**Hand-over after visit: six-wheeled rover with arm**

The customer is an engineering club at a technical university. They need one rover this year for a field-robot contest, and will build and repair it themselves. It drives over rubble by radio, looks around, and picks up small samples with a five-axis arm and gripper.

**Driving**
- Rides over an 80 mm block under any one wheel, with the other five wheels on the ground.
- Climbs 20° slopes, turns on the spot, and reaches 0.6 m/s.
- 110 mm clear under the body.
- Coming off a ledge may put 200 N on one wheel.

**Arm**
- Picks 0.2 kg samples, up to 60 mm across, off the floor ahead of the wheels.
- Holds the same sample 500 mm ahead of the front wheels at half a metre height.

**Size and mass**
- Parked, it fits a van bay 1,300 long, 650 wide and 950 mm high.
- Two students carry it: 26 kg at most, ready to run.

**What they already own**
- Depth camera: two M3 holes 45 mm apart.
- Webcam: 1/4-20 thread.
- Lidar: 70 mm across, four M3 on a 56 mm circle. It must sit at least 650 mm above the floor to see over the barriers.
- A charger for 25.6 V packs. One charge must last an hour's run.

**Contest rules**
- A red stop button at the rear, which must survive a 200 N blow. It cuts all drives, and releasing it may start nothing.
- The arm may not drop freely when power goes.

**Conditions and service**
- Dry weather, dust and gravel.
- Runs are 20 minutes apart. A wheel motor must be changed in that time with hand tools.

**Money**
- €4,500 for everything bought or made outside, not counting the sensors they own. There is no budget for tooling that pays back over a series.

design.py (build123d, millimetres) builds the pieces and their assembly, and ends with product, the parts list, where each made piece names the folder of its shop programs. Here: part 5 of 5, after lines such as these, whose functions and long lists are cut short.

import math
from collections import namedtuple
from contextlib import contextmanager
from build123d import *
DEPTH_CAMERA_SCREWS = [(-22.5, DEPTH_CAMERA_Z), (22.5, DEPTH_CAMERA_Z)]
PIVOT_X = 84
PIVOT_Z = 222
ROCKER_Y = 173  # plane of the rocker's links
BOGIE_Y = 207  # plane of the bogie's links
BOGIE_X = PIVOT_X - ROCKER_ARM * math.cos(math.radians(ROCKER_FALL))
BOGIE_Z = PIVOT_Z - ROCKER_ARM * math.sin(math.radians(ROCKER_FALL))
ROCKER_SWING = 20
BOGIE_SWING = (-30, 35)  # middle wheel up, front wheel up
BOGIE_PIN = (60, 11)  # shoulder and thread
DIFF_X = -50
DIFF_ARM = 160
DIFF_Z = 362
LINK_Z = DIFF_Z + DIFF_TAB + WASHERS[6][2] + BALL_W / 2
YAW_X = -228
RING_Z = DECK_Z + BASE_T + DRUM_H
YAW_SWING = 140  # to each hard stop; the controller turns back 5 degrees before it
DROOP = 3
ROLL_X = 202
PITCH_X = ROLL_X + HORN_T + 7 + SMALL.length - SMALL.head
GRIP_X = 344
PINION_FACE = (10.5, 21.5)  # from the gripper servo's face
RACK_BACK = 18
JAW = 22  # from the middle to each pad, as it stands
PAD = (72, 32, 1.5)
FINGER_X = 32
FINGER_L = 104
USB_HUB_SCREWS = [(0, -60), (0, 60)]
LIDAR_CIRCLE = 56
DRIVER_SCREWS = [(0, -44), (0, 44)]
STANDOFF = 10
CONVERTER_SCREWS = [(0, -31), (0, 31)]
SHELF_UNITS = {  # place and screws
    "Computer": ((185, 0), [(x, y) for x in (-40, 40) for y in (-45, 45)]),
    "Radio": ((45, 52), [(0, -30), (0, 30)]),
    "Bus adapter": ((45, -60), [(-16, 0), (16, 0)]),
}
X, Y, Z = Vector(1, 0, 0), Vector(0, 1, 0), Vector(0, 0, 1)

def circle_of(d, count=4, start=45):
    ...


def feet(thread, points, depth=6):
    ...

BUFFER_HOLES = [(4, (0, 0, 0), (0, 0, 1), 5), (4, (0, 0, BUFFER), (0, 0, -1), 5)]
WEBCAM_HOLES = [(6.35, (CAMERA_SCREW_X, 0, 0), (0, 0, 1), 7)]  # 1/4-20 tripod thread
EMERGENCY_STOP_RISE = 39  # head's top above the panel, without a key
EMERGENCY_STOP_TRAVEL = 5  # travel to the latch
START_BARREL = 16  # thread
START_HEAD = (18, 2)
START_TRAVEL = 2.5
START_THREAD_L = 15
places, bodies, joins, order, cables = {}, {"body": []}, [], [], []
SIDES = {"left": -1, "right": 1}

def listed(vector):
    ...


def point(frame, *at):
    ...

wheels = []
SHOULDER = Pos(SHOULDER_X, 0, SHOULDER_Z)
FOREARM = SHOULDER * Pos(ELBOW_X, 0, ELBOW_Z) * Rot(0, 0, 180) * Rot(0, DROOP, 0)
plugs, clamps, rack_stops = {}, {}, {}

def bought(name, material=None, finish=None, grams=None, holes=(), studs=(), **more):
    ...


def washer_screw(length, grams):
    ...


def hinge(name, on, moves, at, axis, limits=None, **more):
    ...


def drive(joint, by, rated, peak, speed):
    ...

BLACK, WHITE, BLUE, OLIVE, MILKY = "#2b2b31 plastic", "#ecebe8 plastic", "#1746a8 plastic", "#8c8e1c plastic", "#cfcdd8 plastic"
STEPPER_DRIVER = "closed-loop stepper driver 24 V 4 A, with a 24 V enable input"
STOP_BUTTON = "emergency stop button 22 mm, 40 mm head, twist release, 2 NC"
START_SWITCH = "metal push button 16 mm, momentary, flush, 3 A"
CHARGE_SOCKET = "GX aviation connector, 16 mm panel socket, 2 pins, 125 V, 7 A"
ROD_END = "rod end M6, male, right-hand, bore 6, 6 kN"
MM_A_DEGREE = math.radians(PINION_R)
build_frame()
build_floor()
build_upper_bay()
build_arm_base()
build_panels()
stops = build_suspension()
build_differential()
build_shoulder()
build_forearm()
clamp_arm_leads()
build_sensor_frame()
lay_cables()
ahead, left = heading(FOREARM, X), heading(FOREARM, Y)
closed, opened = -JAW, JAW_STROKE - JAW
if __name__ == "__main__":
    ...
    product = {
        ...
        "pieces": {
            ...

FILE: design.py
            "Idler bearing inner": bought("flanged ball bearing F624, 4 x 13 x 5", "bearing steel", "steel", 1),
            "Link bearing ring": bought("spherical plain bearing GE 6 C, 6 x 14 x 6", "bearing steel", "steel", 2.5),
            "Link bearing ball": bought("spherical plain bearing GE 6 C, 6 x 14 x 6", "bearing steel", "chrome", 1.5),
            "Rod end": bought(ROD_END, "zinc steel", "zinc steel", 13.6, studs=[(6, (0, 0, -36), Z, 22)]),
            "Rod end ball": bought(ROD_END, "bearing steel", "chrome", 5.4),
            "Bogie pin": bought("shoulder screw ISO 7379, 8 x 60, M6", "alloy steel", "blackened steel", 31, studs=[(6, Z * -BOGIE_PIN[0], -Z, BOGIE_PIN[1])]),
            "Battery": bought("lithium iron phosphate battery 25.6 V 9.6 Ah, with protection board and thermistor, 30 A", "cells in a wrapped case", "#9c7018 plastic", 2300),
            "Strap pad": bought("self-adhesive foam tape 20 x 6, cut to 150", "foam", "black rubber", 2),
            "Servo converter": bought("step-down converter 24 V to 12 V, 20 A, potted", "aluminium", "aluminium", 240, feet(4, CONVERTER_SCREWS, 8)),
            "Logic converter": bought("step-down converter 24 V to 12 V, 5 A, potted", "aluminium", "aluminium", 95, feet(4, CONVERTER_SCREWS, 8)),
            "Computer": bought("vision computer 12 V 25 W with fan and a 3 A USB-C port, in its case", "aluminium", "#707078 paint", 330, feet(3, SHELF_UNITS["Computer"][1])),
            "Radio": bought("radio link 2.4 GHz, 12 V 5 W", "ABS", "white plastic", 70, feet(3, SHELF_UNITS["Radio"][1])),
            "Bus adapter": bought("USB to servo bus adapter, data only", "ABS", "black plastic", 20, feet(3, SHELF_UNITS["Bus adapter"][1])),
            "Stepper driver": bought(STEPPER_DRIVER, "aluminium and ABS", "black plastic", 150, feet(3, DRIVER_SCREWS)),
            "Stepper driver terminals": bought(STEPPER_DRIVER, "PA6", "#58a858 plastic", 15),
            "Depth camera": bought("USB depth camera with inertial sensor, 5 V 3 W", "aluminium", "aluminium", 68, feet(3, [(x, 0) for x, _ in DEPTH_CAMERA_SCREWS], 5)),
            "Depth camera window": bought("USB depth camera with inertial sensor, 5 V 3 W", "glass", "black plastic", 4),
            "Webcam": bought("USB webcam 5 V 2 W with clip and 1/4-20 thread", "ABS", "#1e1e22 plastic", 130, WEBCAM_HOLES),
            "Lidar": bought("USB lidar 360 degrees, 5 V 2 W", "PC", BLACK, 160, feet(3, circle_of(LIDAR_CIRCLE, 4, 0))),
            "Lidar cap": bought("USB lidar 360 degrees, 5 V 2 W", "aluminium", "aluminium", 10),
            "USB hub": bought("USB 3 hub, 7 ports, fed 5 V 3 A by its USB-C lead", "aluminium", "#77758a paint", 140, feet(3, USB_HUB_SCREWS)),
            "USB plug": bought("moulded USB A plug", "PVC", "black plastic", 6),
            "Stop button body": bought(STOP_BUTTON, "pa6", "black plastic", 14, studs=[(22, (0, 0, -13), Z, 12.5)]),
            "Stop button head": bought(STOP_BUTTON, "pa6", "red plastic", 14),
            "Stop button nut": bought(STOP_BUTTON, "pa6", "grey plastic", 4, [(22, (0, 0, -8), Z, 6)]),
            "Stop button contacts": bought(STOP_BUTTON, "pa6", "grey plastic", 28),
            "Start button body": bought(START_SWITCH, "stainless steel 304", "stainless steel", 13.7, studs=[(START_BARREL, (0, 0, -START_THREAD_L), Z, START_THREAD_L)]),
            "Start button": bought(START_SWITCH, "stainless steel 304", "stainless steel", 2.3),
            "Start button nut": bought(START_SWITCH, "brass, nickel plated", "nickel", 2.4, [(START_BARREL, (0, 0, 0), Z, 3)]),
            "Main switch": bought("toggle switch M12, on-off, 15 A 32 V dc", "bakelite and brass", "steel", 28, studs=[(12, (0, 0, 0), Z, 11)]),
            "Switch nut": bought("panel nut M12 x 1", "brass", "nickel", 2, [(12, (0, 0, 0), Z, 2.5)]),
            "Charge socket shell": bought(CHARGE_SOCKET, "zinc alloy, nickel plated", "nickel", 9.6, studs=[(16, (0, 0, 0), Z, 11.5)]),
            "Charge socket insert": bought(CHARGE_SOCKET, "phenolic", "black plastic", 1.2),
            "Charge socket pins": bought(CHARGE_SOCKET, "brass, silver plated", "brass", 0.91),
            "Charge socket nut": bought(CHARGE_SOCKET, "brass, nickel plated", "nickel", 1.4, [(16, (0, 0, 2), Z, 2)]),
            "Grommet": bought("rubber grommet for a 25 mm hole, 25 x 19, 2 mm panel", "rubber", "black rubber", 2.99),
            "Post tie": bought("nylon cable tie 3.6 wide, drawn tight", "PA6", "black plastic", 0.6, flexible=True),
            "Cable tie": bought("nylon cable tie 3.6 wide, drawn tight and cut", "PA6", "black plastic", 0.5, flexible=True),
            "Ferrite sleeve": bought("ferrite bead 9 x 14, moulded on the webcam's lead", "ferrite and PVC", "black plastic", 3),
            "Rubber mount": bought("rubber buffer mount 15 x 15 M4, two tapped holes", "rubber", "black rubber", 7, BUFFER_HOLES),
            "Standoff": bought("male-female hexagon standoff M3 x 10 + 6, 5.5 across flats, brass", "brass", "brass", 2.23, [(3, (0, 0, STANDOFF), -Z, 6)], [(3, (0, 0, -0.75), -Z, 5.25)]),
            "Corner bracket": bought("cast corner bracket 20 x 20 for profile 20", "aluminium A380", "aluminium", 7),
            "T-nut": bought("hammer nut with leaf spring for profile 20, slot 6, M5, steel", "mild steel", "zinc steel", 1.1, [(5, (0, 0, 1.3), -Z, 4.4)]),
            "Tripod screw": bought("socket cap screw 1/4-20 x 1/2", "alloy steel", "steel", 6, studs=[(6.35, (0, 0, 0), -Z, 12)]),
            "Circlip": bought("shaft circlip DIN 471 12 x 1, groove 11.5 x 1.1", "spring steel", "blackened steel", 0.5, flexible=True),
            "Dowel": bought("ISO2338 3x10"),
            "Axle shim": bought("shim ring DIN 988, 12 x 18 x 1", "steel", "steel", 1.1),
            "Bogie shim": bought("shim ring DIN 988, 8 x 14 x 1", "steel", "steel", 0.8),
            "Large washer M6": bought("large washer ISO 7093, 6.4 x 18 x 1.6, zinc steel", "mild steel", "zinc steel", 2.8),
            "Washer M6": bought("ISO7089 M6"),
            "Lock nut M3": bought("ISO10511 M3"),
            "Lock nut M4": bought("ISO10511 M4"),
            "Lock nut M6": bought("ISO7040 M6"),
            "Thin nut M6": bought("ISO4035 M6"),
            "Insert M3": bought("INSERT M3x4"),
            "Insert M4": bought("INSERT M4x6"),
            "Insert M6": bought("INSERT M6x12"),
            "Button screw M3x6": bought("ISO7380 M3x6", finish="stainless steel"),
            "Button screw M3x8": bought("ISO7380 M3x8", finish="stainless steel"),
            "Button screw M3x10": bought("ISO7380 M3x10", finish="stainless steel"),
            "Button screw M3x20": bought("ISO7380 M3x20", finish="stainless steel"),
            "Button screw M4x6": bought("ISO7380 M4x6", finish="stainless steel"),
            "Button screw M4x8": bought("ISO7380 M4x8", finish="stainless steel"),
            "Button screw M4x16": bought("ISO7380 M4x16", finish="stainless steel"),
            "Button screw M5x8": bought("ISO7380 M5x8", finish="stainless steel"),
            "Button screw M5x12": bought("ISO7380 M5x12", finish="stainless steel"),
            "Button screw M5x25": bought("ISO7380 M5x25", finish="stainless steel"),
            "Button screw M6x12": bought("ISO7380 M6x12", finish="stainless steel"),
            "Button screw M6x30": bought("ISO7380 M6x30", finish="stainless steel"),
            "Washer screw M5x8": washer_screw(8, 2.6),
            "Washer screw M5x12": washer_screw(12, 3.1),
            "Cap screw M2.5x6": bought("ISO4762 M2.5x6"),
            "Cap screw M2.5x8": bought("ISO4762 M2.5x8"),
            "Cap screw M2.5x12": bought("ISO4762 M2.5x12"),
            "Cap screw M2.5x16": bought("ISO4762 M2.5x16"),
            "Cap screw M3x8": bought("ISO4762 M3x8"),
            "Cap screw M3x12": bought("ISO4762 M3x12"),
            "Cap screw M3x25": bought("ISO4762 M3x25"),
            "Cap screw M4x10": bought("ISO4762 M4x10"),
            "Cap screw M4x12": bought("ISO4762 M4x12"),
            "Cap screw M4x20": bought("ISO4762 M4x20"),
            "Cap screw M5x25": bought("ISO4762 M5x25"),
            "Cap screw M5x40": bought("ISO4762 M5x40"),
        },
        "bodies": bodies,
        "joins": joins,  # screws into metal on the wheels, pivots and arm go in with medium thread locker, which is not listed
        "joints": [
            *[hinge(f"{side} rocker", "body", f"{side} rocker", (PIVOT_X, s * ROCKER_Y, PIVOT_Z), Y, (-ROCKER_SWING, ROCKER_SWING), holds_by="load") for side, s in SIDES.items()],
            *[hinge(f"{side} bogie", f"{side} rocker", f"{side} bogie", (BOGIE_X, s * BOGIE_Y, BOGIE_Z), Y, BOGIE_SWING, holds_by="load") for side, s in SIDES.items()],
            hinge("differential", "body", "bar", (DIFF_X, 0, DIFF_Z), Z),  # has no range of its own: the links turn it 19 degrees each way, up to the rockers' stops
            *[{"name": f"{side} link", "type": "ball", "on": f"{side} rocker", "moves": f"{side} link", "at": [PIVOT_X, s * DIFF_ARM, LINK_Z], "axis": [0, 1, 0]} for side, s in SIDES.items()],  # tilts 13 degrees at most
            *[hinge(wheel, carrier, wheel, at, -Y) for wheel, carrier, at, _, _ in wheels],
            hinge("yaw", "body", "turret", (YAW_X, 0, RING_Z), Z, (-YAW_SWING, YAW_SWING)),
            hinge("shoulder", "turret", "upper arm", SHOULDER.position, Y, (-90, 75)),  # leaning straight back, the arm meets the sensor frame near 75 degrees; the controller keeps it clear
            hinge("elbow", "upper arm", "forearm", FOREARM.position, Y, (DROOP - 60, DROOP + 105)),
            hinge("wrist roll", "forearm", "wrist", point(FOREARM, ROLL_X, 0), ahead, (-150, 150)),
            hinge("wrist pitch", "wrist", "hand", point(FOREARM, PITCH_X, 0), Y, (-90, 90)),
            hinge("gripper", "hand", "pinion", point(FOREARM, GRIP_X, 0), -ahead, (closed / MM_A_DEGREE, opened / MM_A_DEGREE)),
            *[{"name": f"{side} finger", "type": "slide", "on": "hand", "moves": f"{side} finger", "at": listed(point(FOREARM, GRIP_X + sum(PINION_FACE) / 2, -s * JAW, -s * RACK_BACK)), "axis": listed(left * -s), "range": [closed, opened]} for side, s in SIDES.items()],
            {"name": "stop button", "type": "slide", "on": "body", "moves": "stop button", "at": listed(point(places["Stop button head"][0], Z * EMERGENCY_STOP_RISE)), "axis": [-1, 0, 0], "range": [0, EMERGENCY_STOP_TRAVEL]},
            {"name": "start button", "type": "slide", "on": "body", "moves": "start button", "at": listed(point(places["Start button"][0], Z * START_HEAD[1])), "axis": [-1, 0, 0], "range": [0, START_TRAVEL]},
        ],
        "stops": [
            *[{"joint": f"{side} rocker", "at": at, "between": [stops[side]["lever"], stops[side]["plate"]]} for side in SIDES for at in (-ROCKER_SWING, ROCKER_SWING)],
            *[{"joint": f"{side} bogie", "at": at, "between": [stops[side]["knuckle"], stops[side]["end"]]} for side in SIDES for at in BOGIE_SWING],
            *[{"joint": f"{side} finger", "at": at, "between": rack_stops[side]} for side in SIDES for at in (closed, opened)],
            *[{"joint": "yaw", "at": at, "between": ["Yaw vane-1", "Base drum-1"]} for at in (-YAW_SWING, YAW_SWING)],
        ],
        "loops": [{"between": [f"{side} link", "bar"], "type": "ball", "at": [DIFF_X, s * DIFF_ARM, LINK_Z], "axis": [0, 0, 1]} for side, s in SIDES.items()],
        "couples": [{"follows": f"{side} finger", "drive": "gripper", "ratio": MM_A_DEGREE, "between": [f"Finger rack-{k}", "Gripper pinion-1"]} for k, side in enumerate(SIDES, 1)],
        "rolls": {"along": [-1, 0, 0], "wheels": [[wheel, tyre] for wheel, _, _, _, tyre in wheels]},
        "drives": [  # none has a holding brake: without power, relays short the wheel motors and the servos' rail, so the rover creeps on a slope and the arm sinks damped
            *[drive(wheel, motor, 2.4, 3.6, 600) for wheel, _, _, motor, _ in wheels],  # the peak is that at the bridge's limit of 2.9 A
            drive("yaw", ["Yaw motor-1", "Yaw motor shaft-1"], 3, 6, 60),
            drive("shoulder", ["Shoulder servo case-1", "Shoulder servo horn-1"], 7, 16, 60),
            drive("elbow", ["Elbow servo case-1", "Elbow servo horn-1"], 3.7, 8.4, 60),  # the peak is that at the servo's limit of 3.9 A
            *[drive(joint, [f"Wrist servo case-{k}", f"Wrist servo horn-{k}"], 0.9, 2.5, speed) for k, (joint, speed) in enumerate((("wrist roll", 120), ("wrist pitch", 120), ("gripper", 180)), 1)],
        ],
        "tools": [{"on": "Rack guide-1", "at": listed(point(FOREARM, GRIP_X + FINGER_X + FINGER_L - PAD[0] / 2, 0)), "payload_kg": 0.2}],
        # Rails and loads:
        # 25.6 V, 30 A: battery > 2 x 4 mm2 > power board (30 A fuse, main relay). The charger reaches the battery through a diode.
        # Stop circuit: main switch > the stop button's two contacts in series > start button > a latch relay that holds itself, so that releasing the stop starts nothing.
        #   The controller reads the latch and the drives' voltage, which shows a welded contact, and only then asks for the drives. Until it asks, and once it stops, they have no supply at all.
        #   Its asking charges their capacitors through the latch, 10 ohms and a 0.3 A resettable fuse; the power board raises the run line when they are full, after about 0.3 s.
        #   The run line holds the main relay and the brake relays of the driver boards and the arm board; these cut wheels and servos a second time, and short them. It also enables the stepper driver.
        # 25.6 V behind the main relay: three driver boards (7.5 A fuse, 3 x 0.75 mm2; two bridges, limited to 2.9 A) > looms > wheel motors; stepper driver (3 A fuse, 3 x 0.5 mm2) > yaw motor;
        #   servo converter (10 A fuse, 2 x 1.5 mm2).
        # 12 V, 20 A: servo converter > 2 x 2.5 mm2 > arm board > three leads, each with the bus adapter's data core, to servos that hold their own drivers and encoders:
        #   shoulder (7 A stalled, 7.5 A fuse, 1 mm2), elbow (limited to 3.9 A, 5 A fuse, 0.75 mm2), and roll, pitch and gripper in a chain (4.2 A, 5 A fuse, 0.5 mm2).
        # 12 V, 5 A behind the main switch (5 A fuse, 2 x 0.5 mm2): logic converter > computer with its fan, and radio, each by a lead of its own.
        # 5 V by USB: computer > control board and bus adapter; its 3 A port > hub > lidar, webcam, depth camera (1.4 A in all) and the battery's monitor.
        # 3.3 V: control board > ribbon leads > driver boards > the wheel encoders in the looms; step, direction and alarm lead > stepper driver, which reads the yaw encoder;
        #   home lead > the yaw axis's sensor, which gives it its zero after each start.
        # Two leads that end at one plug share it: one has the power cores, the other the data. The white lead bonds the arm's trunnion to the base plate.
        "cables": cables,
        "order": order,
        "show": [
            {"move": {"roll": 300, "gripper": 60}, "seconds": 1.2},
            {"move": {"yaw": 35, "shoulder": -78, "elbow": 5, "wrist pitch": -10, "wrist roll": 90}, "seconds": 1.6},
            {"move": {"gripper": -70}, "seconds": 0.7},
            {"move": {"yaw": -100, "shoulder": -10, "elbow": 25, "wrist pitch": -55, "wrist roll": 0}, "seconds": 1.8},
            {"move": {"roll": 0, "yaw": 0, "shoulder": 0, "elbow": 0, "wrist pitch": 0, "gripper": 0}, "seconds": 1.6},
        ],
        "spec": {
            "grams": 20000,
            "volts": 25.6,
            "run_hours": 1,
            "loads": [
                {"on": "Stop button head-1", "newtons": 200, "way": [-1, 0, 0]},
                {"joint": "left bogie", "newton_metres": 34},  # 200 N at a wheel, against the dogs
                {"joint": "left rocker", "newton_metres": 52},
            ],
        },
    }
